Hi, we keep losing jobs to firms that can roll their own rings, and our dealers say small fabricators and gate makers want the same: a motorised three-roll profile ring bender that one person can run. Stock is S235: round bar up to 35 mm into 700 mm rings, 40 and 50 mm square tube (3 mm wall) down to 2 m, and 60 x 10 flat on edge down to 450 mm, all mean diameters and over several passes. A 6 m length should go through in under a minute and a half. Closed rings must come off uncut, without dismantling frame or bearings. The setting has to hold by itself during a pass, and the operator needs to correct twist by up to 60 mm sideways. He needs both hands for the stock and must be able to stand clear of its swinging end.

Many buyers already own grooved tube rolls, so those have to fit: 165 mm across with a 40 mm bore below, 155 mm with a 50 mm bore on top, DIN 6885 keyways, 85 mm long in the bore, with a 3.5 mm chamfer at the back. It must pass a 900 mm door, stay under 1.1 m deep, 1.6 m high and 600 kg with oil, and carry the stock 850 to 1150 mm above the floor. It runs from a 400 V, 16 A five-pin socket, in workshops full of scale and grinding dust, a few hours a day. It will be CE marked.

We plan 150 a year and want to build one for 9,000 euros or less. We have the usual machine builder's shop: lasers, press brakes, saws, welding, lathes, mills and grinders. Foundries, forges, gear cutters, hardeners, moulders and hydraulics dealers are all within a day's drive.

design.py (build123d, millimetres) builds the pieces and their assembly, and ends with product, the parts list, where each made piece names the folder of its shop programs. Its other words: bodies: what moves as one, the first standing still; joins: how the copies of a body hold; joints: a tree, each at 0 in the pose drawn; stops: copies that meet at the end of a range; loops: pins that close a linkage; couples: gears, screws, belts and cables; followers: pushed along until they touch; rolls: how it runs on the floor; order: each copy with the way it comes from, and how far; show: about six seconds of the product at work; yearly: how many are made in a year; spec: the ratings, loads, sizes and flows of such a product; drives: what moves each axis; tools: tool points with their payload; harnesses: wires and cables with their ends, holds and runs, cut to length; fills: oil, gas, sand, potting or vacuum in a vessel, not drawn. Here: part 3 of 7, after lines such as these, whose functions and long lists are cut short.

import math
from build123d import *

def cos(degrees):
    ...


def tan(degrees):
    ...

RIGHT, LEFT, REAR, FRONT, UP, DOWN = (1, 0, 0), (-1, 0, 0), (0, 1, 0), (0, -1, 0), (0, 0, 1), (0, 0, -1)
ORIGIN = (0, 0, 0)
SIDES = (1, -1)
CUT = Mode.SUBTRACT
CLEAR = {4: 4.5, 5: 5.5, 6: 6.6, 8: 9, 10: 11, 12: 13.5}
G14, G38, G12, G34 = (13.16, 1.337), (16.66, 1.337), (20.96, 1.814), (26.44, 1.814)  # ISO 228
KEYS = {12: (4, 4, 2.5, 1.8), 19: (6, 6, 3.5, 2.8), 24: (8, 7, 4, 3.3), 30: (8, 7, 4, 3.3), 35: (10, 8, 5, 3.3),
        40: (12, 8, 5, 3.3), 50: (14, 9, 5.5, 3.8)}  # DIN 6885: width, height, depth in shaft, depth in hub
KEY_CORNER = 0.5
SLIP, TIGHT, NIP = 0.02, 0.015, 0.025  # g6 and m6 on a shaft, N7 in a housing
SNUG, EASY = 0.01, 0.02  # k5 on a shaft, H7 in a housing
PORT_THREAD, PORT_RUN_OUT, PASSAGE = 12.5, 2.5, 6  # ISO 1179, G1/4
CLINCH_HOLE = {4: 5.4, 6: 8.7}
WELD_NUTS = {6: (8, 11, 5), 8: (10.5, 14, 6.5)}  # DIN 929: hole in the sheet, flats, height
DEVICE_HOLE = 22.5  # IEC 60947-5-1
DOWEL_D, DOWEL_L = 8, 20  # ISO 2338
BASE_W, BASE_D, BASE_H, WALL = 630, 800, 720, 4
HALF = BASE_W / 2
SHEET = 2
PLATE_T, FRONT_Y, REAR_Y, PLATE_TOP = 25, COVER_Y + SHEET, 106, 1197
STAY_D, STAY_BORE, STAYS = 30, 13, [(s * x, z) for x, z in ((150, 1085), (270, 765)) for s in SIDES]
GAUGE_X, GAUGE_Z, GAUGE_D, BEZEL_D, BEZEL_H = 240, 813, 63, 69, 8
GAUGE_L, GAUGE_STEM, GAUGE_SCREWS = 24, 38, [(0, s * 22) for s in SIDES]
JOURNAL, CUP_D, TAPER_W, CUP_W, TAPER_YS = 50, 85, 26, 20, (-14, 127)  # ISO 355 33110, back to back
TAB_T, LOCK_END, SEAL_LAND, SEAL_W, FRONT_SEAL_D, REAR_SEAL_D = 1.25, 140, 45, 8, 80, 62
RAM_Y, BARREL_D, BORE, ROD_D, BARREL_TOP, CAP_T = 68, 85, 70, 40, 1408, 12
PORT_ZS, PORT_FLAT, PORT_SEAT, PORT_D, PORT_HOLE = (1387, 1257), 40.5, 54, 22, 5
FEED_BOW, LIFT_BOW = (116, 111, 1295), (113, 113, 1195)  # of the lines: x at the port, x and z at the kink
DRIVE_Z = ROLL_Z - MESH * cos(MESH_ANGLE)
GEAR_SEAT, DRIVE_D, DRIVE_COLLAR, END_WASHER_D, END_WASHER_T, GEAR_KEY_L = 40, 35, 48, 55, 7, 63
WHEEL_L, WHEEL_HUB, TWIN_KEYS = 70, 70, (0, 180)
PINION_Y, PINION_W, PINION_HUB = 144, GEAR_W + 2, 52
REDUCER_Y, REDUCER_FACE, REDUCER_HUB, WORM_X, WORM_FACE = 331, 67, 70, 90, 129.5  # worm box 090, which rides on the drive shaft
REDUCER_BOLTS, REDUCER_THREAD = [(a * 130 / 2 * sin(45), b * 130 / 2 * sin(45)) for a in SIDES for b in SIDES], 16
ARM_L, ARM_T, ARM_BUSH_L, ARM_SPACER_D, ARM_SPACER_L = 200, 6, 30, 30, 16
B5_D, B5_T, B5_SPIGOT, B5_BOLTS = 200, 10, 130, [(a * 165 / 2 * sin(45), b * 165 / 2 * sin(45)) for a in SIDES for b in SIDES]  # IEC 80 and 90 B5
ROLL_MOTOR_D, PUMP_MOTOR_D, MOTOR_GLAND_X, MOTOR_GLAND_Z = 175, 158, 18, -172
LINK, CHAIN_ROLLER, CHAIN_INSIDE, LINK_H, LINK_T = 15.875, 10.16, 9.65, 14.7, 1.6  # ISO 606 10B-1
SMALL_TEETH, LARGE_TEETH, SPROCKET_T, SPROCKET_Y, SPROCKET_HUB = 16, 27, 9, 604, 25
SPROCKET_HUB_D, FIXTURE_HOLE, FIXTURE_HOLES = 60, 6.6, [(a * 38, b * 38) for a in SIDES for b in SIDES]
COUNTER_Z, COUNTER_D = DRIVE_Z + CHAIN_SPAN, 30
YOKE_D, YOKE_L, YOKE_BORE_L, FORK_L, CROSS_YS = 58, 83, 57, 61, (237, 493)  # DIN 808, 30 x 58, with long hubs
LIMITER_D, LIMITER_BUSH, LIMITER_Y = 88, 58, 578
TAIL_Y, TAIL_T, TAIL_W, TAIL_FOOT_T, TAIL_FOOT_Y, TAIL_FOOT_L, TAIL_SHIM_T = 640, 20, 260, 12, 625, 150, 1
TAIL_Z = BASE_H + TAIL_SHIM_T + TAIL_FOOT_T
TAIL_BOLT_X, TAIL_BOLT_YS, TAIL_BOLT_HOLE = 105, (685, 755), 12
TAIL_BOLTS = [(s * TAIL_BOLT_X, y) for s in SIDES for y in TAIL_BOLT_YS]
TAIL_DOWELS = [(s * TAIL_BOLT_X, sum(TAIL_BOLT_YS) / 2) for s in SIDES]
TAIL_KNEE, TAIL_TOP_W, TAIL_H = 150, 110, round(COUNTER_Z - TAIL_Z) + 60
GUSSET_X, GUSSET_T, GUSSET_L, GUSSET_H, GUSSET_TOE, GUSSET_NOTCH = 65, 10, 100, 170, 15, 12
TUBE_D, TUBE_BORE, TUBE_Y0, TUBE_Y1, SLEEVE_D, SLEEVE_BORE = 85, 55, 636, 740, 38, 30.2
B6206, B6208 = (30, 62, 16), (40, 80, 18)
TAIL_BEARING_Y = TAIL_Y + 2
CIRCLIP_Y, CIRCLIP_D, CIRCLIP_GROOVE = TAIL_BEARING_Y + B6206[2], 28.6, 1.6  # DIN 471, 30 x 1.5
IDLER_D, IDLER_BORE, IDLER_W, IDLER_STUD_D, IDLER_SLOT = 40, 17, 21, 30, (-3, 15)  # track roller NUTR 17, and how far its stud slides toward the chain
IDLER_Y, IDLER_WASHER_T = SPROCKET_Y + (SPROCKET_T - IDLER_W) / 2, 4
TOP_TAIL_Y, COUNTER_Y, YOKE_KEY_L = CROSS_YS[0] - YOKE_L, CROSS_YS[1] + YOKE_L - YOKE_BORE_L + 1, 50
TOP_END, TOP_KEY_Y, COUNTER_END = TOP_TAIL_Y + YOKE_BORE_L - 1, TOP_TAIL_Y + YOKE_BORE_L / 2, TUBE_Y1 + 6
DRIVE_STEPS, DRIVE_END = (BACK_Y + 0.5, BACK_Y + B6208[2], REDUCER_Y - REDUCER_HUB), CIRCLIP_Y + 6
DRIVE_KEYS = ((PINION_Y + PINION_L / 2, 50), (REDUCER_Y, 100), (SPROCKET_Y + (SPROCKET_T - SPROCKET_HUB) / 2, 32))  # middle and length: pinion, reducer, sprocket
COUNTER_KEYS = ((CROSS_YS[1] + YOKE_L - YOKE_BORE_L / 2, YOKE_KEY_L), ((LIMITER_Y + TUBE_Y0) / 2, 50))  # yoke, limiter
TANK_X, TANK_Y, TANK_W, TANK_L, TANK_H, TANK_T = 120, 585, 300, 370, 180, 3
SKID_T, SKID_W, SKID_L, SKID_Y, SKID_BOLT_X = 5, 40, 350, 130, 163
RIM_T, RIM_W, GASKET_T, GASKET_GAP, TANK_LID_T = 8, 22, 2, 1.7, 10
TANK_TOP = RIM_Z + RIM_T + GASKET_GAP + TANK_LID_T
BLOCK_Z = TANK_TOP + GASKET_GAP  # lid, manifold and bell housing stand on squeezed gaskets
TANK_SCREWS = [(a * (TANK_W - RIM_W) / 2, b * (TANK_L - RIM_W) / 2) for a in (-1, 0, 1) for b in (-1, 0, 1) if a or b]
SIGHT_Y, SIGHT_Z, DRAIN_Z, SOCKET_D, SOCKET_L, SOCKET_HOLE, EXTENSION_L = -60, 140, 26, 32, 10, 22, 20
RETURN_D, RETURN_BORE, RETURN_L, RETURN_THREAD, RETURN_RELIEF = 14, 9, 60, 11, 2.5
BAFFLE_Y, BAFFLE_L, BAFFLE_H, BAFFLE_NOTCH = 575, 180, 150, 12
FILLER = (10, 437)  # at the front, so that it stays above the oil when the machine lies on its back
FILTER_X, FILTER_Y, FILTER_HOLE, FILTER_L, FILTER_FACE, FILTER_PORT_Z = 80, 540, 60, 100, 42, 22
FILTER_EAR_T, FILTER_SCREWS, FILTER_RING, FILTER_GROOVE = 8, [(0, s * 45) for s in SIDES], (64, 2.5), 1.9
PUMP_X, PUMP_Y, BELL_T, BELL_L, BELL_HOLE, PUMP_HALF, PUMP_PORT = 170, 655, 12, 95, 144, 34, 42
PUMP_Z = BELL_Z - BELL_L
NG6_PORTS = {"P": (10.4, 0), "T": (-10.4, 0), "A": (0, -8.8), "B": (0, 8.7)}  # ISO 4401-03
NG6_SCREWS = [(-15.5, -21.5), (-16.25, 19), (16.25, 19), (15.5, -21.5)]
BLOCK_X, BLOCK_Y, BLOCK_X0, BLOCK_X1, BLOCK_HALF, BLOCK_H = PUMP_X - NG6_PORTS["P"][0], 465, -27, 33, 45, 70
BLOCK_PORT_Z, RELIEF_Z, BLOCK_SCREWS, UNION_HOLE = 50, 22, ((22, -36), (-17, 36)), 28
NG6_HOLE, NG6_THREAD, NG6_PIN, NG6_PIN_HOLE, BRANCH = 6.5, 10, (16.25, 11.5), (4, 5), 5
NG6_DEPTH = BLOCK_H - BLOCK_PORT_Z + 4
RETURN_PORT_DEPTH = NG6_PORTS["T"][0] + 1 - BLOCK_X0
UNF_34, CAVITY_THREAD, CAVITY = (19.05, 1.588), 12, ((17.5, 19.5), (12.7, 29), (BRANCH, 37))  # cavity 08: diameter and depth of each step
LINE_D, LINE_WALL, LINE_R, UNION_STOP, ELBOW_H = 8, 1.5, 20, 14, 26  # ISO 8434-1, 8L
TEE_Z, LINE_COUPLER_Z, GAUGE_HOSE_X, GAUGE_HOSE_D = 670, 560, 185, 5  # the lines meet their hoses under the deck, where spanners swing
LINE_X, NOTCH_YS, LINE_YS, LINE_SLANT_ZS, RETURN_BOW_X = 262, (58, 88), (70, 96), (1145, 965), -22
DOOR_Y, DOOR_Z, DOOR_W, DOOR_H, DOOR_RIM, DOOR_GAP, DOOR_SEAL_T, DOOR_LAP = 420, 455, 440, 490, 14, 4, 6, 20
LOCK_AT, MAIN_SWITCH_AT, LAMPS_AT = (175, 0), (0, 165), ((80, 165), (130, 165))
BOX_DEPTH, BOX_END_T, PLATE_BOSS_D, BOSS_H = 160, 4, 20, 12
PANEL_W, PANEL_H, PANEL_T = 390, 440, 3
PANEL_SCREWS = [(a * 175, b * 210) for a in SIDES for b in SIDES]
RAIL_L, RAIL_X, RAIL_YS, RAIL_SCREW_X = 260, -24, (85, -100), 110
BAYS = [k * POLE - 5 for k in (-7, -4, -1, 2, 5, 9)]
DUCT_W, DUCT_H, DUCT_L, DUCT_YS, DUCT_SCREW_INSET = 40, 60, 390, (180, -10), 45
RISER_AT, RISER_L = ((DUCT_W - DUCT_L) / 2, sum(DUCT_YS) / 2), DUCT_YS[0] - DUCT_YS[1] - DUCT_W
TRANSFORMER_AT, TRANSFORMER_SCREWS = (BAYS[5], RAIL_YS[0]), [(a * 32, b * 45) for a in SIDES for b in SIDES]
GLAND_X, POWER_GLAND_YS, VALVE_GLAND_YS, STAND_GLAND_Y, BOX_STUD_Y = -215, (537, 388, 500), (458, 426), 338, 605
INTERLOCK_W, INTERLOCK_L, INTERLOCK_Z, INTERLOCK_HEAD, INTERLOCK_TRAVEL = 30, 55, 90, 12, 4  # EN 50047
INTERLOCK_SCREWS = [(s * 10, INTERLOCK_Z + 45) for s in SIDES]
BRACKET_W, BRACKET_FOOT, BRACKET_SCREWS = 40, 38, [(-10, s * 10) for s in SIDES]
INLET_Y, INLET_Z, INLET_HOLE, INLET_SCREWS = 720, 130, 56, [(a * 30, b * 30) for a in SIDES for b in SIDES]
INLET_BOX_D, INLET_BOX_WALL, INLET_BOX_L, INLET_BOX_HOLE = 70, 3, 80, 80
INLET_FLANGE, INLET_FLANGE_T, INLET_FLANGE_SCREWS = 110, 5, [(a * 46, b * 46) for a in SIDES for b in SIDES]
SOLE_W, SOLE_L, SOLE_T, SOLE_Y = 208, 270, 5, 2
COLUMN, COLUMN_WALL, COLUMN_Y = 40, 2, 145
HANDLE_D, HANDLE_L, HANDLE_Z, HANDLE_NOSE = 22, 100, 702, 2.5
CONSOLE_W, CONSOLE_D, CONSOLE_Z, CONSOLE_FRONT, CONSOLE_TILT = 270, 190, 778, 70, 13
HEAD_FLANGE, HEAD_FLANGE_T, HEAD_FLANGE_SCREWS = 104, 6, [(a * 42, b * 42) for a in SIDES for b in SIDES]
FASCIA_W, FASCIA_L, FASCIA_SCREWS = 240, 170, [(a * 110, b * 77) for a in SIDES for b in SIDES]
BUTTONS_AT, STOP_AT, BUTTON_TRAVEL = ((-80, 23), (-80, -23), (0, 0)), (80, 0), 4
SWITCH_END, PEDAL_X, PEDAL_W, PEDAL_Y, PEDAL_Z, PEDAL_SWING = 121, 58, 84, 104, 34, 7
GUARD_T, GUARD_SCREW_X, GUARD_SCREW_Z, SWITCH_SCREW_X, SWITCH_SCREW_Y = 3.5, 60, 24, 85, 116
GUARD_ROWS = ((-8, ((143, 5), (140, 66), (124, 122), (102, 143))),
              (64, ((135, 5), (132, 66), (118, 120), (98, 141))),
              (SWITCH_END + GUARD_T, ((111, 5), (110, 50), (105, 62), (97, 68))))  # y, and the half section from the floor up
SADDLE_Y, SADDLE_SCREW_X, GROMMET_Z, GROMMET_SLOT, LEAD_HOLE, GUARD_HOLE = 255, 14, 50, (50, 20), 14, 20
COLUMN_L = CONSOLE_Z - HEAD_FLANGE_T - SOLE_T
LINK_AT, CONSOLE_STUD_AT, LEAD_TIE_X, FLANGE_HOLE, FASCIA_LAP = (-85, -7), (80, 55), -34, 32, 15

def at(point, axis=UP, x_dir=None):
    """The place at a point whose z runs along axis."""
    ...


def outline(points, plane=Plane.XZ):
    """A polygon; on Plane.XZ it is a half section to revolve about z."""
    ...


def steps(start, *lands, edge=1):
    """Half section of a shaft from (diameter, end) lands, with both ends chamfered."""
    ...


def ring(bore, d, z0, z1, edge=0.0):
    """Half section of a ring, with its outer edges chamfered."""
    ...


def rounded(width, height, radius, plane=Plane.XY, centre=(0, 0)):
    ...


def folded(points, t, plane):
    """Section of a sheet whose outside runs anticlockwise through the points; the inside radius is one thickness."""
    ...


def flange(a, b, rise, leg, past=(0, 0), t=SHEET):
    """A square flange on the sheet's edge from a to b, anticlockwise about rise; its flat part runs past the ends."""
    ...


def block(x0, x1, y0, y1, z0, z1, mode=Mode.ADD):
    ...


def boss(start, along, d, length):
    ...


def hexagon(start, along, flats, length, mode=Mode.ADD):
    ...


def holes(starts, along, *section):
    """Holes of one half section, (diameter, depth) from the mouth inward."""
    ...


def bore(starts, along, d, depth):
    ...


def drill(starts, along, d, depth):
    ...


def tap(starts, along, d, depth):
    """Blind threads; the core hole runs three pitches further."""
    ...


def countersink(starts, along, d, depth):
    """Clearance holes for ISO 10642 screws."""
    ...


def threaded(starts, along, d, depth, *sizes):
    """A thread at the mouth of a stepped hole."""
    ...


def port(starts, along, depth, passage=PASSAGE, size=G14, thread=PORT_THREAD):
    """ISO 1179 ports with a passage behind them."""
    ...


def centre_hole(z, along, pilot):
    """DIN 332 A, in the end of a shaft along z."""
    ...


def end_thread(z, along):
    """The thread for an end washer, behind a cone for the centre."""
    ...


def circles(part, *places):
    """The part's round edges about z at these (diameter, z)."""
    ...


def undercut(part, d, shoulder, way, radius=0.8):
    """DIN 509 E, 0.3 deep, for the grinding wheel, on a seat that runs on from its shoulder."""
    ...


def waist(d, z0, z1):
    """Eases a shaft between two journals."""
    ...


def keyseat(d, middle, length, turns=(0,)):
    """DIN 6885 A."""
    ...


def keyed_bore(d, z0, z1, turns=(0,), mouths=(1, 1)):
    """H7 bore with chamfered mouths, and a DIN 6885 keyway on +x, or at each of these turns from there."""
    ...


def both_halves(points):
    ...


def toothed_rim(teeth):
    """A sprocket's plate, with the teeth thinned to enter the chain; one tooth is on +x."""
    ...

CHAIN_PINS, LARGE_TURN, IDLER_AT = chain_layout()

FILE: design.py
def make_drive_shaft():
    """Runs in two bearings, fixed in front and free behind, and carries pinion, reducer and small sprocket."""
    nose, seat, front, rear = DRIVE_D + SNUG, DRIVE_D - SLIP, B6208[0] + SNUG, B6206[0] + SNUG
    with BuildPart() as part:
        revolve(steps(PINION_Y + 1, (nose, DRIVE_STEPS[0]), (front, DRIVE_STEPS[1]), (DRIVE_COLLAR, DRIVE_STEPS[2]), (seat, TAIL_BEARING_Y), (rear, DRIVE_END)), Axis.Z)
        chamfer(circles(part, (front, DRIVE_STEPS[0]), (DRIVE_COLLAR, DRIVE_STEPS[1]), (DRIVE_COLLAR, DRIVE_STEPS[2]), (seat, TAIL_BEARING_Y)), 0.5)
        for d, shoulder, way in ((nose, DRIVE_STEPS[0], -1), (front, DRIVE_STEPS[1], -1), (seat, DRIVE_STEPS[2], 1), (rear, TAIL_BEARING_Y, 1)):
            undercut(part, d, shoulder, way)
        revolve(ring(CIRCLIP_D, DRIVE_D, CIRCLIP_Y, CIRCLIP_Y + CIRCLIP_GROOVE), Axis.Z, mode=CUT)
        keyseat(DRIVE_D, *DRIVE_KEYS[0], TWIN_KEYS)
        for middle, length in DRIVE_KEYS[1:]:
            keyseat(DRIVE_D, middle, length)
        end_thread(PINION_Y + 1, UP)
        centre_hole(DRIVE_END, DOWN, 4)
    return part.part


def make_arm_spacer():
    """Stands the torque arm's rubber bush off the back plate."""
    with BuildPart() as part:
        revolve(ring(STAY_BORE, ARM_SPACER_D, 0, ARM_SPACER_L, 0.5), Axis.Z)
    return part.part


def make_tensioner_stud():
    """Carries the chain's idler, and is clamped in the tail plate's slot, so that it stands firm whichever strand pulls."""
    with BuildPart() as part:
        revolve(steps(0.5, (IDLER_BORE - SLIP, IDLER_W), (IDLER_STUD_D, TAIL_Y - IDLER_Y), edge=0.5), Axis.Z)
        bore([ORIGIN], UP, CLEAR[10], TAIL_Y - IDLER_Y)
    return part.part


def make_small_sprocket():
    with BuildPart() as part:
        toothed_rim(SMALL_TEETH)
        revolve(steps(-SPROCKET_HUB, (SPROCKET_HUB_D, SPROCKET_T)), Axis.Z)
        keyed_bore(DRIVE_D, -SPROCKET_HUB, SPROCKET_T)
        bore([(0, 0, -SPROCKET_HUB / 2)], RIGHT, 8, SPROCKET_HUB_D / 2)
    return part.part


def make_large_sprocket():
    """A plate wheel that slips between the limiter's linings; it is screwed down by its four holes while the teeth are cut."""
    with BuildPart() as part:
        toothed_rim(LARGE_TEETH)
        holes([ORIGIN], UP, (LIMITER_BUSH + 1, 0), (LIMITER_BUSH, 0.5), (LIMITER_BUSH, SPROCKET_T - 0.5), (LIMITER_BUSH + 1, SPROCKET_T), (0, SPROCKET_T))
        bore([(x, y, 0) for x, y in FIXTURE_HOLES], UP, FIXTURE_HOLE, SPROCKET_T)
    return part.part


def make_countershaft():
    """Its head bears on the rear bearing; limiter and yoke sit before the front one."""
    journal = COUNTER_D + SNUG
    with BuildPart() as part:
        revolve(steps(COUNTER_Y, (COUNTER_D - SLIP, TUBE_Y0), (journal, TUBE_Y1), (SLEEVE_D, COUNTER_END)), Axis.Z)
        waist(journal, TUBE_Y0 + B6206[2], TUBE_Y1 - B6206[2])
        undercut(part, journal, TUBE_Y1, -1)
        for middle, length in COUNTER_KEYS:
            keyseat(COUNTER_D, middle, length)
        centre_hole(COUNTER_Y, UP, 2.5)
        centre_hole(COUNTER_END, DOWN, 2.5)
    return part.part


def make_bearing_sleeve():
    with BuildPart() as part:
        revolve(ring(SLEEVE_BORE, SLEEVE_D, TUBE_Y0 + B6206[2], TUBE_Y1 - B6206[2], 0.5), Axis.Z)
    return part.part


def make_tail_plate():
    """Slides over the drive shaft's rear bearing, which stays free to move along the bore."""
    with BuildPart() as part:
        extrude(outline(both_halves([(TAIL_W / 2, 0), (TAIL_W / 2, TAIL_KNEE), (TAIL_TOP_W / 2, TAIL_H)])), TAIL_T, dir=REAR)
        bore([(0, 0, COUNTER_Z - TAIL_Z)], REAR, TUBE_D + 0.2, TAIL_T)
        bore([(0, 0, DRIVE_Z - TAIL_Z)], REAR, B6206[1] + EASY, TAIL_T)
        with BuildSketch(Plane.XZ):
            with Locations((IDLER_AT.Y + sum(IDLER_SLOT) / 2, DRIVE_Z + IDLER_AT.X - TAIL_Z)):
                SlotCenterToCenter(IDLER_SLOT[1] - IDLER_SLOT[0], CLEAR[10])
        extrude(amount=-TAIL_T, mode=CUT)
    return part.part


def tail_sole(t, dowel_hole):
    with BuildPart() as part:
        extrude(rounded(TAIL_W + 20, TAIL_FOOT_L, 5, centre=(0, TAIL_FOOT_L / 2)), t, dir=UP)
        bore([(x, y - TAIL_FOOT_Y, 0) for x, y in TAIL_BOLTS], UP, TAIL_BOLT_HOLE, t)
        bore([(x, y - TAIL_FOOT_Y, 0) for x, y in TAIL_DOWELS], UP, dowel_hole, t)
    return part.part


def make_tail_foot():
    """Its wide bolt holes let the stand follow the drive shaft; foot and deck are then reamed together for the dowels, but are made each with its finished holes"""
    return tail_sole(TAIL_FOOT_T, DOWEL_D)


def make_tail_shim():
    """Picked from 0.5 to 2 thick, it brings the tail bearing to the drive shaft's height on the welded deck."""
    return tail_sole(TAIL_SHIM_T, TAIL_BOLT_HOLE)


def make_tail_gusset():
    with BuildPart() as part:
        with BuildSketch(Plane.YZ):
            Polygon((GUSSET_NOTCH, 0), (GUSSET_L, 0), (GUSSET_L, GUSSET_TOE), (GUSSET_TOE, GUSSET_H), (0, GUSSET_H), (0, GUSSET_NOTCH), align=None)
        extrude(amount=GUSSET_T / 2, both=True)
    return part.part


def make_tail_tube():
    with BuildPart() as part:
        revolve(ring(TUBE_BORE, TUBE_D - 0.05, TUBE_Y0, TUBE_Y1, 1), Axis.Z)
        for z, along in ((TUBE_Y0, UP), (TUBE_Y1, DOWN)):
            holes([(0, 0, z)], along, (B6206[1] + 2, 0), (B6206[1] + EASY, 1), (B6206[1] + EASY, B6206[2]), (0, B6206[2]))
    return part.part


# ---------------------------------------------------------------- power pack

def make_tank_shell():
    with BuildPart() as part:
        extrude(folded([(-TANK_L / 2, TANK_H), (-TANK_L / 2, 0), (TANK_L / 2, 0), (TANK_L / 2, TANK_H)], TANK_T, Plane.YZ), TANK_W / 2, both=True)
        bore([(0, TANK_L / 2, DRAIN_Z)], FRONT, SOCKET_HOLE, TANK_T)
    return part.part


def make_tank_end():
    with BuildPart() as part:
        with BuildSketch(Plane.YZ) as sketch:
            with Locations((0, TANK_T)):
                Rectangle(TANK_L - 2 * TANK_T, TANK_H - TANK_T, align=(Align.CENTER, Align.MIN))
            fillet(sketch.vertices().group_by(Axis.Y)[0], TANK_T)
        extrude(amount=TANK_T)
    return part.part


def make_tank_face():
    """The end with the sight glass."""
    with BuildPart() as part:
        add(make_tank_end())
        bore([(0, SIGHT_Y, SIGHT_Z)], RIGHT, SOCKET_HOLE, TANK_T)
    return part.part


def make_tank_baffle():
    """Leads the returning oil round by the far wall before it reaches the strainer; its notch clears the end's weld."""
    with BuildPart() as part:
        extrude(outline([(BAFFLE_NOTCH, 0), (BAFFLE_L, 0), (BAFFLE_L, BAFFLE_H), (0, BAFFLE_H), (0, BAFFLE_NOTCH)]), TANK_T, dir=REAR)
    return part.part


def make_tank_socket():
    with BuildPart() as part:
        revolve(ring(G12[0], SOCKET_D, 0, SOCKET_L, 0.5), Axis.Z)
        chamfer(circles(part, (G12[0], SOCKET_L)), 0.3)
    return part.part


def make_tank_skid():
    with BuildPart() as part:
        block(-SKID_L / 2, SKID_L / 2, -SKID_W / 2, SKID_W / 2, 0, SKID_T)
        bore([(s * SKID_BOLT_X, 0, 0) for s in SIDES], UP, CLEAR[8], SKID_T)
    return part.part

def tank_frame(t, hole):
    with BuildPart() as part:
        with BuildSketch():
            Rectangle(TANK_W, TANK_L)
            RectangleRounded(TANK_W - 2 * RIM_W, TANK_L - 2 * RIM_W, 8, mode=CUT)
            with Locations(*TANK_SCREWS):
                Circle(hole / 2, mode=CUT)
        extrude(amount=t)
    return part.part


def make_tank_rim():
    return tank_frame(RIM_T, 6)


def make_tank_gasket():
    return tank_frame(GASKET_T, CLEAR[6])


def make_tank_lid():
    with BuildPart() as part:
        with BuildSketch():
            RectangleRounded(TANK_W, TANK_L, 3)
            with Locations(*TANK_SCREWS):
                Circle(CLEAR[6] / 2, mode=CUT)
            with Locations((PUMP_X - TANK_X, PUMP_Y - TANK_Y)):
                Circle(BELL_HOLE / 2, mode=CUT)
                with Locations(*B5_BOLTS):
                    Circle(5, mode=CUT)
            with Locations((BLOCK_X - TANK_X, BLOCK_Y - TANK_Y)):
                with Locations(NG6_PORTS["P"]):
                    Circle(UNION_HOLE / 2, mode=CUT)
                with Locations(*BLOCK_SCREWS):
                    Circle(3, mode=CUT)
            with Locations((FILTER_X - TANK_X, FILTER_Y - TANK_Y)):
                Circle(FILTER_HOLE / 2, mode=CUT)
                with Locations(*FILTER_SCREWS):
                    Circle(3, mode=CUT)
            with Locations((FILLER[0] - TANK_X, FILLER[1] - TANK_Y)):
                Circle(G34[0] / 2, mode=CUT)
        extrude(amount=-TANK_LID_T)
    return part.part


def make_bell_gasket():
    with BuildPart() as part:
        with BuildSketch():
            Circle(B5_D / 2)
            Circle(BELL_HOLE / 2, mode=CUT)
            with Locations(*B5_BOLTS):
                Circle(CLEAR[10] / 2, mode=CUT)
        extrude(amount=GASKET_T)
    return part.part


def make_manifold_gasket():
    with BuildPart() as part:
        with BuildSketch():
            with Locations(((BLOCK_X0 + BLOCK_X1) / 2, 0)):
                RectangleRounded(BLOCK_X1 - BLOCK_X0, 2 * BLOCK_HALF, 1)
            with Locations(NG6_PORTS["P"]):
                Circle(UNION_HOLE / 2, mode=CUT)
            with Locations(*BLOCK_SCREWS):
                Circle(CLEAR[6] / 2, mode=CUT)
        extrude(amount=GASKET_T)
    return part.part


def make_manifold():
    """NG6 face on top, P from below, A in front, B on the right, T on the left, and under it a cavity 08 from P to T for the relief valve."""
    with BuildPart() as part:
        block(BLOCK_X0, BLOCK_X1, -BLOCK_HALF, BLOCK_HALF, 0, BLOCK_H)
        port([(*NG6_PORTS["P"], 0)], UP, BLOCK_H)
        drill([(*NG6_PORTS["T"], BLOCK_H)], DOWN, PASSAGE, BLOCK_H - RELIEF_Z)
        port([(BLOCK_X0, 0, BLOCK_PORT_Z)], RIGHT, RETURN_PORT_DEPTH)
        drill([(*NG6_PORTS[name], BLOCK_H) for name in "AB"], DOWN, NG6_HOLE, NG6_DEPTH)
        port([(0, -BLOCK_HALF, BLOCK_PORT_Z)], REAR, BLOCK_HALF + NG6_PORTS["A"][1])
        port([(BLOCK_X1, NG6_PORTS["B"][1], BLOCK_PORT_Z)], LEFT, BLOCK_X1, BRANCH)
        threaded([(BLOCK_X0, 0, RELIEF_Z)], RIGHT, UNF_34[0], CAVITY_THREAD, *CAVITY)
        tap([(x, y, BLOCK_H) for x, y in NG6_SCREWS], DOWN, 5, NG6_THREAD)
        drill([(*NG6_PIN, BLOCK_H)], DOWN, *NG6_PIN_HOLE)
        bore([(x, y, 0) for x, y in BLOCK_SCREWS], UP, CLEAR[6], BLOCK_H)
    return part.part


def oil_line(*corners, d=LINE_D):
    """Steel tube 8 x 1.5, or a thin hose, through these corners, with its origin at the first."""
    points = [Vector(p) - Vector(corners[0]) for p in corners]
    with BuildPart() as part:
        with BuildLine():
            FilletPolyline(*points, radius=LINE_R)
        with BuildSketch(Plane(ORIGIN, z_dir=points[1])):
            Circle(d / 2)
            Circle(d / 2 - LINE_WALL, mode=CUT)
        sweep()
    return part.part


def cylinder_run(k, bow_x, x, kink_z, union_z):
    """From a cylinder port down between the head plates, round the bearing tube and through the deck."""
    return [(PORT_SEAT + UNION_STOP, RAM_Y, PORT_ZS[k]), (bow_x, RAM_Y, PORT_ZS[k]), (x, NOTCH_YS[k], kink_z), (x, NOTCH_YS[k], LINE_SLANT_ZS[0]),
            (LINE_X, LINE_YS[k], LINE_SLANT_ZS[1]), (LINE_X, LINE_YS[k], union_z + UNION_STOP)]


def return_run():
    """A U from the manifold's T port to the filter."""
    start, end = (BLOCK_Y, BLOCK_Z + BLOCK_PORT_Z), (FILTER_Y, TANK_TOP + FILTER_PORT_Z)
    return [(BLOCK_X + BLOCK_X0 - UNION_STOP, *start), (RETURN_BOW_X, *start), (RETURN_BOW_X, *end), (FILTER_X - FILTER_FACE - UNION_STOP, *end)]


RUNS = {"feed": cylinder_run(0, *FEED_BOW, TEE_Z), "lift": cylinder_run(1, *LIFT_BOW, LINE_COUPLER_Z), "return": return_run(),
        "gauge": [*((x, FRONT_Y + GAUGE_STEM + ELBOW_H, GAUGE_Z) for x in (GAUGE_X - UNION_STOP, GAUGE_HOSE_X)), *((x, LINE_YS[0], TEE_Z) for x in (GAUGE_HOSE_X, LINE_X - UNION_STOP))],
        "pump": [(PUMP_X, PUMP_Y - PUMP_HALF - UNION_STOP, PUMP_Z - PUMP_PORT), (PUMP_X, BLOCK_Y, PUMP_Z - PUMP_PORT), (PUMP_X, BLOCK_Y, BLOCK_Z - UNION_STOP)]}


def make_feed_line():
    return oil_line(*RUNS["feed"])


def make_lift_line():
    return oil_line(*RUNS["lift"])


def make_pump_line():
    return oil_line(*RUNS["pump"])


def make_return_line():
    return oil_line(*RUNS["return"])


def make_return_pipe():
    """G1/4 into the filter's bowl; it ends deep under the oil."""
    with BuildPart() as part:
        revolve(steps(-RETURN_L, (RETURN_D, 0), (G14[0] - 1.8, RETURN_RELIEF), (G14[0], RETURN_THREAD), edge=0.8), Axis.Z)
        bore([(0, 0, -RETURN_L)], UP, RETURN_BORE, RETURN_L + RETURN_THREAD)
    return part.part


# ---------------------------------------------------------------- switch box

def make_switch_box():
    with BuildPart() as part:
        extrude(folded([(0, -DOOR_W / 2), (BOX_DEPTH, -DOOR_W / 2), (BOX_DEPTH, DOOR_W / 2), (0, DOOR_W / 2)], SHEET, Plane.XY), DOOR_H, dir=UP)
    return part.part


def make_box_roof():
    with BuildPart() as part:
        with BuildSketch() as sketch:
            Rectangle(BOX_DEPTH - SHEET, DOOR_W - 2 * SHEET, align=(Align.MIN, Align.CENTER))
            fillet(sketch.vertices().group_by(Axis.X)[-1], SHEET)
        extrude(amount=BOX_END_T)
    return part.part


def make_gland_plate():
    with BuildPart() as part:
        add(make_box_roof())
        bore([(GLAND_X + HALF - WALL, y - DOOR_Y, 0) for y in (*POWER_GLAND_YS, *VALVE_GLAND_YS, STAND_GLAND_Y)], UP, 20, BOX_END_T)  # M20 x 1.5
    return part.part


def make_inlet_flange():
    """Screwed on from outside, so that inlet, box and gland come out of the wall together on the cable's slack."""
    with BuildPart() as part:
        extrude(rounded(INLET_FLANGE, INLET_FLANGE, 6), INLET_FLANGE_T, dir=DOWN)
        bore([ORIGIN], DOWN, INLET_HOLE, INLET_FLANGE_T)
        for screws, d in ((INLET_SCREWS, 5), (INLET_FLANGE_SCREWS, CLEAR[5])):
            bore([(x, y, 0) for x, y in screws], DOWN, d, INLET_FLANGE_T)
    return part.part


def make_inlet_box():
    """Welded behind its flange, it shuts the inlet's live terminals off from the oil compartment."""
    with BuildPart() as part:
        revolve(ring(INLET_BOX_D - 2 * INLET_BOX_WALL, INLET_BOX_D, 0, INLET_BOX_L), Axis.Z)
    return part.part


def make_inlet_box_end():
    """M20 x 1.5 for the gland that grips the mains cable."""
    with BuildPart() as part:
        revolve(ring(20, INLET_BOX_D, 0, BOX_END_T), Axis.Z)
    return part.part


def make_plate_boss():
    with BuildPart() as part:
        revolve(ring(6, PLATE_BOSS_D, 0, BOSS_H, 0.5), Axis.Z)
    return part.part


def make_mounting_plate():
    with BuildPart() as part:
        with BuildSketch():
            RectangleRounded(PANEL_W, PANEL_H, 3)
            with Locations(*PANEL_SCREWS):
                Circle(CLEAR[6] / 2, mode=CUT)
            with Locations(*[(x, y) for x, y, _ in panel_threads()]):
                Circle(2.5, mode=CUT)
        extrude(amount=-PANEL_T)
    return part.part


def panel_threads():
    """M5 for the rails, the ducts, the transformer and the interlock's bracket, each with the height of its screw's seat."""
    return [*((RAIL_X + s * RAIL_SCREW_X, y, 1) for y in RAIL_YS for s in SIDES),
            *((s * (DUCT_L / 2 - DUCT_SCREW_INSET), y, 2) for y in DUCT_YS for s in SIDES),
            *((RISER_AT[0], RISER_AT[1] + s * (RISER_L / 2 - DUCT_SCREW_INSET), 2) for s in SIDES),
            *((TRANSFORMER_AT[0] + x, TRANSFORMER_AT[1] + y, 2) for x, y in TRANSFORMER_SCREWS),
            *((BAYS[5] + x, RAIL_YS[1] + y, PANEL_T) for x, y in BRACKET_SCREWS)]


def make_interlock_bracket():
    """Holds the interlock switch out to the door."""
    back = INTERLOCK_W / 2 + PANEL_T
    with BuildPart() as part:
        extrude(folded([(back - BRACKET_FOOT, 0), (back, 0), (back, INTERLOCK_Z + INTERLOCK_L)], PANEL_T, Plane.XZ), BRACKET_W / 2, both=True)
        bore([(x, y, 0) for x, y in BRACKET_SCREWS], UP, CLEAR[5], PANEL_T)
        bore([(back, y, z) for y, z in INTERLOCK_SCREWS], LEFT, 4, PANEL_T)
    return part.part


def make_door():
    """A pan with its face at z = 0 and its rim below."""
    x, y = DOOR_W / 2 - 2 * SHEET, DOOR_H / 2 - 2 * SHEET
    corners = [(x, y, 0), (x, -y, 0), (-x, -y, 0), (-x, y, 0)]
    with BuildPart() as part:
        with BuildSketch():
            Rectangle(2 * x, 2 * y)
            with Locations(LOCK_AT, MAIN_SWITCH_AT, *LAMPS_AT):
                Circle(DEVICE_HOLE / 2, mode=CUT)
        extrude(amount=-SHEET)
        for a, b in zip(corners, corners[1:] + corners[:1]):
            flange(a, b, DOWN, DOOR_RIM, (SHEET - 0.2, SHEET - 0.2))
    return part.part


# ---------------------------------------------------------------- control stand

def make_stand_sole():
    """Carries foot switch and column."""
    with BuildPart() as part:
        extrude(rounded(SOLE_W, SOLE_L, 8, centre=(0, SOLE_Y + SOLE_L / 2)), SOLE_T, dir=UP)
        countersink([(s * SWITCH_SCREW_X, SWITCH_SCREW_Y, 0) for s in SIDES], UP, 5, SOLE_T)
        bore([(s * SADDLE_SCREW_X, SADDLE_Y, 0) for s in SIDES], UP, 4, SOLE_T)
    return part.part


def make_stand_column():
    with BuildPart() as part:
        with BuildSketch():
            RectangleRounded(COLUMN, COLUMN, 2 * COLUMN_WALL)
            RectangleRounded(COLUMN - 2 * COLUMN_WALL, COLUMN - 2 * COLUMN_WALL, COLUMN_WALL, mode=CUT)
        extrude(amount=COLUMN_L)
        with BuildSketch(Plane((0, COLUMN / 2, GROMMET_Z - SOLE_T), x_dir=UP, z_dir=FRONT)):  # the control cable comes in here
            SlotOverall(*GROMMET_SLOT)
        extrude(amount=COLUMN_WALL, mode=CUT)
        bore([(0, -COLUMN / 2, GUARD_SCREW_Z - SOLE_T)], REAR, LEAD_HOLE, COLUMN_WALL)  # for the foot switch's lead
    return part.part


def make_stand_handle():
    with BuildPart() as part:
        boss(ORIGIN, UP, HANDLE_D, HANDLE_L)
        chamfer(circles(part, (HANDLE_D, 0)), 1)
        chamfer(circles(part, (HANDLE_D, HANDLE_L)), HANDLE_NOSE)
    return part.part


def make_stand_flange():
    with BuildPart() as part:
        with BuildSketch():
            RectangleRounded(HEAD_FLANGE, HEAD_FLANGE, 5)
            Circle(FLANGE_HOLE / 2, mode=CUT)
            with Locations(*HEAD_FLANGE_SCREWS):
                Circle(3, mode=CUT)
        extrude(amount=-HEAD_FLANGE_T)
    return part.part


def console_side(inset=0.0):
    """The console's side from the rear foot over the sloping top to the front foot."""
    y, middle = CONSOLE_D / 2 - inset, CONSOLE_FRONT + CONSOLE_D / 2 * tan(CONSOLE_TILT) - inset / cos(CONSOLE_TILT)
    return [(y, 0), (y, middle + y * tan(CONSOLE_TILT)), (-y, middle - y * tan(CONSOLE_TILT)), (-y, 0)]


CONSOLE_TOP = Location((0, 0, CONSOLE_FRONT + CONSOLE_D / 2 * tan(CONSOLE_TILT)), (CONSOLE_TILT, 0, 0))


def make_console_shell():
    with BuildPart() as part:
        extrude(folded(console_side(), SHEET, Plane.YZ), CONSOLE_W / 2, both=True)
        with BuildSketch(Plane(CONSOLE_TOP)):
            RectangleRounded(FASCIA_W - 2 * FASCIA_LAP, FASCIA_L - 2 * FASCIA_LAP, 10)
            with Locations(*FASCIA_SCREWS):
                Circle(CLINCH_HOLE[4] / 2)
        extrude(amount=-SHEET, mode=CUT)
    return part.part


def make_console_tray():
    """Floor and both ends, welded into the shell."""
    half = CONSOLE_W / 2
    with BuildPart() as part:
        extrude(folded([(-half, CONSOLE_D), (-half, 0), (half, 0), (half, CONSOLE_D)], SHEET, Plane.XZ), CONSOLE_D / 2, both=True)
        with BuildSketch(Plane.YZ) as sketch:
            Polygon(*console_side(SHEET), align=None)
            fillet(sketch.vertices().filter_by(lambda corner: corner.Y > 0), SHEET)
        extrude(amount=half, both=True, mode=Mode.INTERSECT)
        bore([ORIGIN], UP, FLANGE_HOLE + 6, SHEET)
        bore([(x, y, 0) for x, y in HEAD_FLANGE_SCREWS], UP, CLEAR[6], SHEET)
    return part.part


def make_console_panel():
    with BuildPart() as part:
        with BuildSketch():
            RectangleRounded(FASCIA_W, FASCIA_L, 2)
            with Locations(*BUTTONS_AT, STOP_AT):
                Circle(DEVICE_HOLE / 2, mode=CUT)
            with Locations(*FASCIA_SCREWS):
                Circle(CLEAR[4] / 2, mode=CUT)
        extrude(amount=-SHEET)
    return part.part


def guard_section(half, y, radius):
    with BuildSketch(Plane.XZ.offset(-y)) as sketch:
        Polygon(*both_halves(half), align=None)
        fillet(sketch.vertices().filter_by(lambda corner: corner.Y > half[0][1] + 1), radius)
    return sketch.sketch


def guard_casting():
    """A hood, open in front and below, that narrows to the foot switch's back."""
    inward = ((1, 1), (1, 0.15), (0.9, 0.55), (0.4, 1))
    with BuildPart() as part:
        loft([guard_section(half, y, 3 + GUARD_T) for y, half in GUARD_ROWS], ruled=True)
        loft([guard_section([(x - a * GUARD_T, z - b * GUARD_T) for (x, z), (a, b) in zip(half, inward)], y - short * GUARD_T, 3)
              for (y, half), short in zip(GUARD_ROWS, (0, 0.5, 1))], ruled=True, mode=CUT)
        fillet(part.faces().filter_by(Plane.XZ).sort_by(Axis.Y)[-2].edges().filter_by(lambda edge: edge.center().Z > SOLE_T + 1), 2)
        for s in SIDES:  # the skirts rise toward the back
            skirt = outline([(GUARD_ROWS[0][0], SOLE_T), (GUARD_ROWS[1][0], 11), (GUARD_ROWS[2][0], 36), (GUARD_ROWS[2][0], 0)], Plane.YZ.offset(s * (SOLE_W / 2 - 4)))
            extrude(skirt, 50, dir=(s, 0, 0), mode=CUT)
    return part.part


def make_pedal_guard():
    with BuildPart() as part:
        add(guard_casting())
        bore([(s * GUARD_SCREW_X, SWITCH_END, GUARD_SCREW_Z) for s in SIDES], REAR, CLEAR[5], GUARD_T)
        bore([(0, SWITCH_END, GUARD_SCREW_Z)], REAR, GUARD_HOLE, GUARD_T)  # clears the grommet of the foot switch's lead
    return part.part


# ---------------------------------------------------------------- bought: fasteners, bearings, seals

def shank(d, length):
    return [(0, -length), (d / 2 - 0.5, -length), (d / 2, 0.5 - length)]


def make_cap_screw(d, length):
    """ISO 4762"""
    head = {4: 7, 5: 8.5, 6: 10, 8: 13, 10: 16, 12: 18}[d] / 2
    with BuildPart() as part:
        revolve(outline([*shank(d, length), (d / 2, 0), (head, 0), (head, 0.9 * d), (head - 0.1 * d, d), (0, d)]), Axis.Z)
        hexagon((0, 0, d), DOWN, {4: 3, 5: 4, 6: 5, 8: 6, 10: 8, 12: 10}[d], 0.55 * d, CUT)
    return part.part


def make_button_screw(d, length):
    """ISO 7380"""
    head, socket = {4: (3.8, 2.5), 5: (4.75, 3), 6: (5.25, 4)}[d]
    with BuildPart() as part:
        with BuildSketch(Plane.XZ):
            with BuildLine():
                Polyline((0.4 * d, 0.55 * d), (0, 0.55 * d), *shank(d, length), (d / 2, 0), (head, 0), (head, 0.08 * d))
                RadiusArc((0.4 * d, 0.55 * d), (head, 0.08 * d), d)
            make_face()
        revolve(axis=Axis.Z)
        hexagon((0, 0, 0.55 * d), DOWN, socket, 0.35 * d, CUT)
    return part.part


def make_countersunk_screw(d, length):
    """ISO 10642"""
    with BuildPart() as part:
        revolve(outline([*shank(d, length), (d / 2, -0.62 * d), (1.12 * d, 0), (0, 0)]), Axis.Z)
        hexagon(ORIGIN, DOWN, {4: 2.5, 5: 3, 6: 4, 8: 5, 10: 6}[d], 0.44 * d, CUT)
    return part.part


def make_hex_bolt(d, length):
    """ISO 4017"""
    flats, height = {8: (13, 5.3), 10: (16, 6.4), 12: (18, 7.5)}[d]
    with BuildPart() as part:
        revolve(outline([*shank(d, length), (d / 2, 0), (0, 0)]), Axis.Z)
        hexagon(ORIGIN, UP, flats, height)
    return part.part


def make_set_screw(d, length):
    """ISO 4026"""
    with BuildPart() as part:
        revolve(outline([*shank(d, length), (d / 2, 0), (0, 0)]), Axis.Z)
        hexagon(ORIGIN, DOWN, d / 2, d / 2, CUT)
    return part.part


def make_dowel(d, length):
    """ISO 2338"""
    with BuildPart() as part:
        revolve(steps(0, (d, length), edge=d / 10), Axis.Z)
    return part.part


def make_nut(d):
    """ISO 4032"""
    flats, height = {6: (10, 5.2), 10: (16, 8.4), 12: (18, 10.8), 24: (36, 21.5)}[d]
    with BuildPart() as part:
        hexagon(ORIGIN, UP, flats, height)
        revolve(outline([(d / 2, 0), (flats / 2, 0), (0.6 * flats, 0.08 * flats), (0.6 * flats, height - 0.08 * flats), (flats / 2, height), (d / 2, height)]), Axis.Z, mode=Mode.INTERSECT)
    return part.part


def make_stop_nut():
    """ISO 7040, M12"""
    with BuildPart() as part:
        add(make_nut(12))
        revolve(outline([(6, 10.8), (8.45, 10.8), (7.2, 14.4), (6, 14.4)]), Axis.Z)
    return part.part


def make_clinch_nut(d):
    body, height = {4: (7.9, 2), 6: (11, 4)}[d]
    with BuildPart() as part:
        revolve(ring(d, body, 0, height), Axis.Z)
        revolve(ring(d, CLINCH_HOLE[d], -0.9, 0), Axis.Z)
    return part.part


def make_weld_nut(d):
    """DIN 929; its collar centres it in the sheet."""
    hole, flats, height = WELD_NUTS[d]
    with BuildPart() as part:
        hexagon(ORIGIN, UP, flats, height)
        boss(ORIGIN, DOWN, hole - 0.1, 0.5)
        bore([(0, 0, height)], DOWN, d, height + 0.5)
    return part.part


def make_ring(inside, outside, width):
    """A washer, bush, seal or bearing ring, standing on z = 0."""
    with BuildPart() as part:
        revolve(ring(inside, outside, 0, width), Axis.Z)
    return part.part


def ball_track(size, play=0.0, mode=Mode.ADD):
    """The balls of a deep-groove bearing, as one ring."""
    with Locations((0, 0, size[2] / 2)):
        Torus((size[0] + size[1]) / 4, 0.11 * (size[1] - size[0]) + play, mode=mode)


def make_inner_ring(size):
    with BuildPart() as part:
        add(make_ring(size[0], size[0] + 0.32 * (size[1] - size[0]), size[2]))
        chamfer(circles(part, (size[0], 0), (size[0], size[2])), 0.7)
        ball_track(size, 0.05, CUT)
    return part.part


def make_outer_ring(size):
    with BuildPart() as part:
        add(make_ring(size[0] + 0.32 * (size[1] - size[0]) + 0.1, size[1], size[2]))
        chamfer(circles(part, (size[1], 0), (size[1], size[2])), 0.3)
        ball_track(size)
    return part.part


def make_o_ring(inside, cord):
    with BuildPart() as part:
        Torus((inside + cord) / 2, cord / 2)
    return part.part


def make_key(d, length, square_front=False):
    """DIN 6885 A, or AB with its front end square, as it lies in a shaft of that diameter along z."""
    with BuildPart() as part:
        with BuildSketch(Plane((d / 2 - KEYS[d][2], 0, 0), x_dir=UP, z_dir=RIGHT)):
            SlotOverall(length, KEYS[d][0])
            if square_front:
                Rectangle(length / 2, KEYS[d][0], align=(Align.MAX, Align.CENTER))
        extrude(amount=KEYS[d][1])
        chamfer([edge for face in part.faces().filter_by(Axis.X) for edge in face.edges()], KEY_CORNER)
    return part.part


def make_bearing_cone():
    """Inner ring and rollers of a 33110, large end at z = 0."""
    with BuildPart() as part:
        revolve(outline([(JOURNAL / 2, 0.7), (JOURNAL / 2 + 0.7, 0), (33, 0), (33, 4), (40, TAPER_W - CUP_W), (36, TAPER_W - 1), (30, TAPER_W - 1), (30, TAPER_W), (JOURNAL / 2, TAPER_W)]), Axis.Z)
    return part.part


def make_bearing_cup():
    with BuildPart() as part:
        revolve(outline([(40.03, TAPER_W - CUP_W), (CUP_D / 2, TAPER_W - CUP_W), (CUP_D / 2, TAPER_W - 0.7), (CUP_D / 2 - 0.7, TAPER_W), (36.03, TAPER_W), (36.03, TAPER_W - 1)]), Axis.Z)
    return part.part


def make_lock_nut():
    """KM10"""
    with BuildPart() as part:
        revolve(ring(JOURNAL, 70, 0, 11, 1), Axis.Z)
        with PolarLocations(35, 4):
            Box(5, 6, 22, mode=CUT)
    return part.part


def make_tab_washer():
    """DIN 5406, MB10"""
    with BuildPart() as part:
        with BuildSketch():
            Circle(30.5)
            with PolarLocations(32, 13):
                Rectangle(8, 5.5)
            Circle(JOURNAL / 2 + 0.1, mode=CUT)
            with Locations((JOURNAL / 2, 0)):
                Rectangle(5, 6)
        extrude(amount=TAB_T)
    return part.part


def make_circlip():
    """DIN 471, 30 x 1.5"""
    with BuildPart() as part:
        with BuildSketch():
            with Locations((-0.7, 0)):
                Circle(CIRCLIP_D / 2 + 2.8)
            with Locations(*[(16.4, s * 4) for s in SIDES]):
                Circle(2.5)
                Circle(1, mode=CUT)
            Circle(CIRCLIP_D / 2, mode=CUT)
            Rectangle(CIRCLIP_D, 3.5, align=(Align.MIN, Align.CENTER), mode=CUT)
        extrude(amount=1.5)
    return part.part


def make_shaft_collar():
    """DIN 705 A 35"""
    with BuildPart() as part:
        revolve(ring(DRIVE_D, 56, 0, 16, 1), Axis.Z)
        bore([(0, 0, 8)], RIGHT, 8, 28)
    return part.part


def make_grease_nipple():
    """DIN 3405 A, M6"""
    with BuildPart() as part:
        boss(ORIGIN, DOWN, 6, 5.5)
        hexagon(ORIGIN, UP, 9, 3)
        boss((0, 0, 3), UP, 8, 2)
        holes([(0, 0, 5)], DOWN, (6, 0), (2, 2), (2, 10.5), (0, 10.5))
    return part.part


def make_cone_nipple(angled=False):
    """DIN 71412 A, M6, for a clip-on coupler; form C is angled, with its head toward +x."""
    head = Solid.revolve(Face(Wire.make_polygon([(r, 0, z) for r, z in ((0, 0), (2.5, 0), (2.5, 3), (3.25, 4.5), (2.2, 7), (0, 7))])), 360, Axis.Z)
    with BuildPart() as part:
        boss(ORIGIN, DOWN, 6, 5.5)
        hexagon(ORIGIN, UP, 9, 13 if angled else 3)
        with Locations(at((3.5, 0, 9.5), RIGHT) if angled else Pos(Z=3)):
            add(head)
        bore([(0, 0, -5.5)], UP, 2, 14)
    return part.part


# ---------------------------------------------------------------- bought: drive

def make_motor(d, length, shaft):
    """IEC B5 motor with its flange face at z = 0, the fan cowl below and the terminal box on +x."""
    with BuildPart() as part:
        revolve(outline([(0, 3.5), (B5_SPIGOT / 2, 3.5), (B5_SPIGOT / 2, 0), (B5_D / 2, 0), (B5_D / 2, -B5_T), (62, -B5_T), (62, -52), (d / 2 - 12, -52),
                         (d / 2 - 12, 75 - length), (d / 2, 75 - length), (d / 2, 15 - length), (d / 2 - 15, -length), (0, -length)]), Axis.Z)
        with BuildSketch(Plane.XY.offset(-52)):
            with PolarLocations(d / 2 - 8, 24):
                Rectangle(14, 3)
        extrude(amount=127 - length)
        with BuildSketch(Plane.XY.offset(-length)):  # the fan's inlet
            with PolarLocations(d / 4, 18):
                SlotOverall(d / 4, 5)
        extrude(amount=10, mode=CUT)
        extrude(rounded(90, 90, 8, Plane.YZ.offset(d / 2 - 25), (0, -105)), 65, dir=RIGHT)
        boss((d / 2 + MOTOR_GLAND_X, 0, MOTOR_GLAND_Z), UP, 22, 22)
        bore([(x, y, 0) for x, y in B5_BOLTS], DOWN, 12, B5_T)
        bore([(0, 0, 3.5)], DOWN, shaft + 1.1, 43.5)
        bore([(0, 0, -40)], UP, shaft + 7.1, 10)
    return part.part


def make_keyed_shaft(d, length, inside=40):
    """Shaft of a motor or pump, with its key."""
    with BuildPart() as part:
        revolve(steps(-inside, (d + 7, 10 - inside), (d + 1, 0), (d, length), edge=0.5), Axis.Z)
        with Locations((0, 0, length / 2 + 2)):
            add(make_key(d, length - 10))
    return part.part


def make_reducer():
    """Worm box 090 about its output axis, which runs along y; the worm stands upright, with the motor below."""
    with BuildPart() as part:
        extrude(rounded(238, 206, 20, Plane.XZ, (16, 0)), 50, both=True)
        with Locations((16, 0, 103)):  # cooling ribs
            with GridLocations(0, 14, 1, 6):
                Box(190, 8, 12, mode=CUT)
        hexagon((135, 0, 65), RIGHT, 17, 8)  # breather
        hexagon((135, 0, -65), RIGHT, 17, 6)  # drain
        boss((0, -REDUCER_FACE, 0), REAR, 150, 2 * REDUCER_FACE)
        boss((WORM_X, 0, -WORM_FACE), UP, 96, 30)
        boss((WORM_X, 0, -WORM_FACE), UP, B5_D, 16)
        bore([(0, -REDUCER_FACE, 0)], REAR, 50.1, 2 * REDUCER_FACE)
        tap([(x, -REDUCER_FACE, z) for x, z in REDUCER_BOLTS], REAR, 10, REDUCER_THREAD)
        holes([(WORM_X, 0, -WORM_FACE)], UP, (B5_SPIGOT, 0), (B5_SPIGOT, 4), (40.1, 4), (40.1, 200), (0, 200))
        bore([(WORM_X + x, y, -WORM_FACE) for x, y in B5_BOLTS], UP, 10, 16)
        bore([(0, -16, 0)], REAR, 143, 32)
    return part.part


def make_torque_arm():
    """Lies on the reducer's face at z = 0; a rubber bush in its eye, drawn in one with it, takes the torque and nothing else."""
    with BuildPart() as part:
        with BuildSketch():
            Circle(75)
            with Locations((ARM_L, 0)):
                Circle(22)
            Polygon((20, -72), (ARM_L + 5, -21), (ARM_L + 5, 21), (20, 72), align=None)
            Circle(50, mode=CUT)
            with Locations(*REDUCER_BOLTS):
                Circle(CLEAR[10] / 2, mode=CUT)
        extrude(amount=ARM_T)
        boss((ARM_L, 0, 0), UP, 40, ARM_BUSH_L - 4)
        boss((ARM_L, 0, -2), UP, 22, ARM_BUSH_L)
        bore([(ARM_L, 0, -2)], UP, 12.2, ARM_BUSH_L)
    return part.part


def make_reducer_wheel():
    with BuildPart() as part:
        Cylinder(25, 2 * REDUCER_HUB)
        Cylinder(WORM_X - 20.5, 30)
        keyed_bore(DRIVE_D, -REDUCER_HUB, REDUCER_HUB)
    return part.part


def make_reducer_worm():
    with BuildPart() as part:
        boss((0, 0, 5), UP, 40, 195)
        keyed_bore(24, 5, 52)
    return part.part


def make_chain():
    """46 links; each roller is drawn in one with its pin"""
    links = list(zip(CHAIN_PINS, CHAIN_PINS[1:] + CHAIN_PINS[:1]))
    with BuildPart() as part:
        with Locations(*CHAIN_PINS):
            Cylinder(CHAIN_ROLLER / 2, CHAIN_INSIDE)
        for layer in (0, 1):
            with BuildSketch(*[Plane.XY.offset(s * (CHAIN_INSIDE / 2 + (layer + 0.5) * LINK_T)) for s in SIDES]):
                with Locations(*[Location((a + b) / 2, math.degrees(math.atan2(b.Y - a.Y, b.X - a.X))) for a, b in links[layer::2]]):
                    SlotCenterToCenter(LINK, LINK_H - layer)
            extrude(amount=LINK_T / 2, both=True)
    return part.part


def make_tensioner():
    """Inner ring and side washers of the track roller."""
    with BuildPart() as part:
        revolve(ring(IDLER_BORE, 30, 0, IDLER_W), Axis.Z)
        chamfer(circles(part, (IDLER_BORE, 0), (IDLER_BORE, IDLER_W)), 0.5)
    return part.part


def make_limiter_hub():
    """With the fixed flange and its lining; z = 0 is the sprocket's front face."""
    with BuildPart() as part:
        revolve(steps(LIMITER_Y - SPROCKET_Y, (55, -3), (LIMITER_BUSH - 0.1, SPROCKET_T), (LIMITER_D, TUBE_Y0 - SPROCKET_Y - 2), (40, TUBE_Y0 - SPROCKET_Y), edge=0.5), Axis.Z)
        keyed_bore(COUNTER_D, LIMITER_Y - SPROCKET_Y, TUBE_Y0 - SPROCKET_Y)
        bore([(0, 0, 20)], RIGHT, 8, LIMITER_D / 2)
    return part.part


def make_limiter_nut():
    """Setting nut, disc spring, pressure plate and lining."""
    with BuildPart() as part:
        revolve(outline([(27.5, -24), (38, -24), (38, -13), (31, -13), (42, -9), (42, -8), (LIMITER_D / 2, -8), (LIMITER_D / 2, 0),
                         (LIMITER_BUSH / 2, 0), (LIMITER_BUSH / 2, -12), (27.5, -12)]), Axis.Z)
        with Locations((0, 0, -19)):
            with PolarLocations(38, 4):
                Box(6, 7, 12, mode=CUT)
    return part.part


def fork(length=FORK_L):
    """A joint's fork about the cross's centre: pin along x, body toward +z."""
    with BuildPart() as part:
        with BuildSketch(Plane.YZ):
            SlotCenterPoint((0, 14), (0, 28), 24)
        extrude(amount=YOKE_D / 2, both=True)
        Cylinder(YOKE_D / 2, 2 * (YOKE_L - YOKE_BORE_L), mode=Mode.INTERSECT)
        Box(34, YOKE_D, 2 * YOKE_L, mode=CUT)
        boss((0, 0, YOKE_L - YOKE_BORE_L), UP, YOKE_D, length - YOKE_L + YOKE_BORE_L)
        bore([(-YOKE_D / 2, 0, 0)], RIGHT, 14, YOKE_D)
    return part.part


def make_cardan_yoke():
    with BuildPart() as part:
        add(fork(YOKE_L))
        keyed_bore(COUNTER_D, YOKE_L - YOKE_BORE_L, YOKE_L)
        bore([(0, 0, YOKE_L - YOKE_BORE_L / 2)], RIGHT, 8, YOKE_D / 2)
    return part.part


def make_cardan_cross():
    with BuildPart() as part:
        Box(33.9, 33.9, 18)
        chamfer(part.edges().filter_by(Axis.Z), 7)
        boss((-27.5, 0, 0), RIGHT, 13.95, 55)
        boss((0, -27.5, 0), REAR, 13.95, 55)
    return part.part


def splines(z, play=0.0):
    """ISO 14, 6 x 26 x 32"""
    with BuildSketch(Plane.XY.offset(z)) as sketch:
        Circle(13 + play)
        with PolarLocations(13, 6):
            Rectangle(6 + 2 * play, 6 + 2 * play)
    return sketch.sketch

def make_cardan_sleeve():
    with BuildPart() as part:
        add(fork())
        boss((0, 0, FORK_L), UP, 45, 120)
        extrude(splines(FORK_L + 20, 0.04), 100, dir=UP, mode=CUT)
    return part.part


def make_cardan_spline():
    with BuildPart() as part:
        add(fork())
        extrude(splines(FORK_L), 105, dir=UP)
    return part.part


# ---------------------------------------------------------------- bought: oil

def tube_nut(start, along):
    """The 8L end of a union: neck, nut and the tube's seat."""
    seat = Vector(start) + Vector(along) * UNION_STOP
    boss(start, along, 13.5, UNION_STOP)
    hexagon(seat, along, 17, 13)
    boss(seat, along, 15, 15)
    bore([seat], along, LINE_D, 15)


def make_straight_union():
    with BuildPart() as part:
        boss(ORIGIN, DOWN, G14[0], 12)
        hexagon(ORIGIN, UP, 19, 7)
        tube_nut(ORIGIN, UP)
        bore([(0, 0, -12)], UP, 5, 12 + UNION_STOP)
    return part.part


def make_elbow_union():
    """Its mouth points toward +x."""
    with BuildPart() as part:
        boss(ORIGIN, DOWN, G14[0], 12)
        hexagon(ORIGIN, UP, 19, 7)
        block(-7, 7, -7, 7, 7, ELBOW_H + 7)
        tube_nut((0, 0, ELBOW_H), RIGHT)
        bore([(0, 0, -12)], UP, 6, ELBOW_H + 16)
        bore([(0, 0, ELBOW_H)], RIGHT, 5, UNION_STOP)
    return part.part


def make_tube_union(*ways):
    """A straight coupler or a tee, with flats to hold it by."""
    with BuildPart() as part:
        Box(14, 14, 14)
        for along in ways:
            tube_nut(ORIGIN, along)
        for along in ways:
            bore([ORIGIN], along, 5 if along in (UP, DOWN) else 4, UNION_STOP)
    return part.part
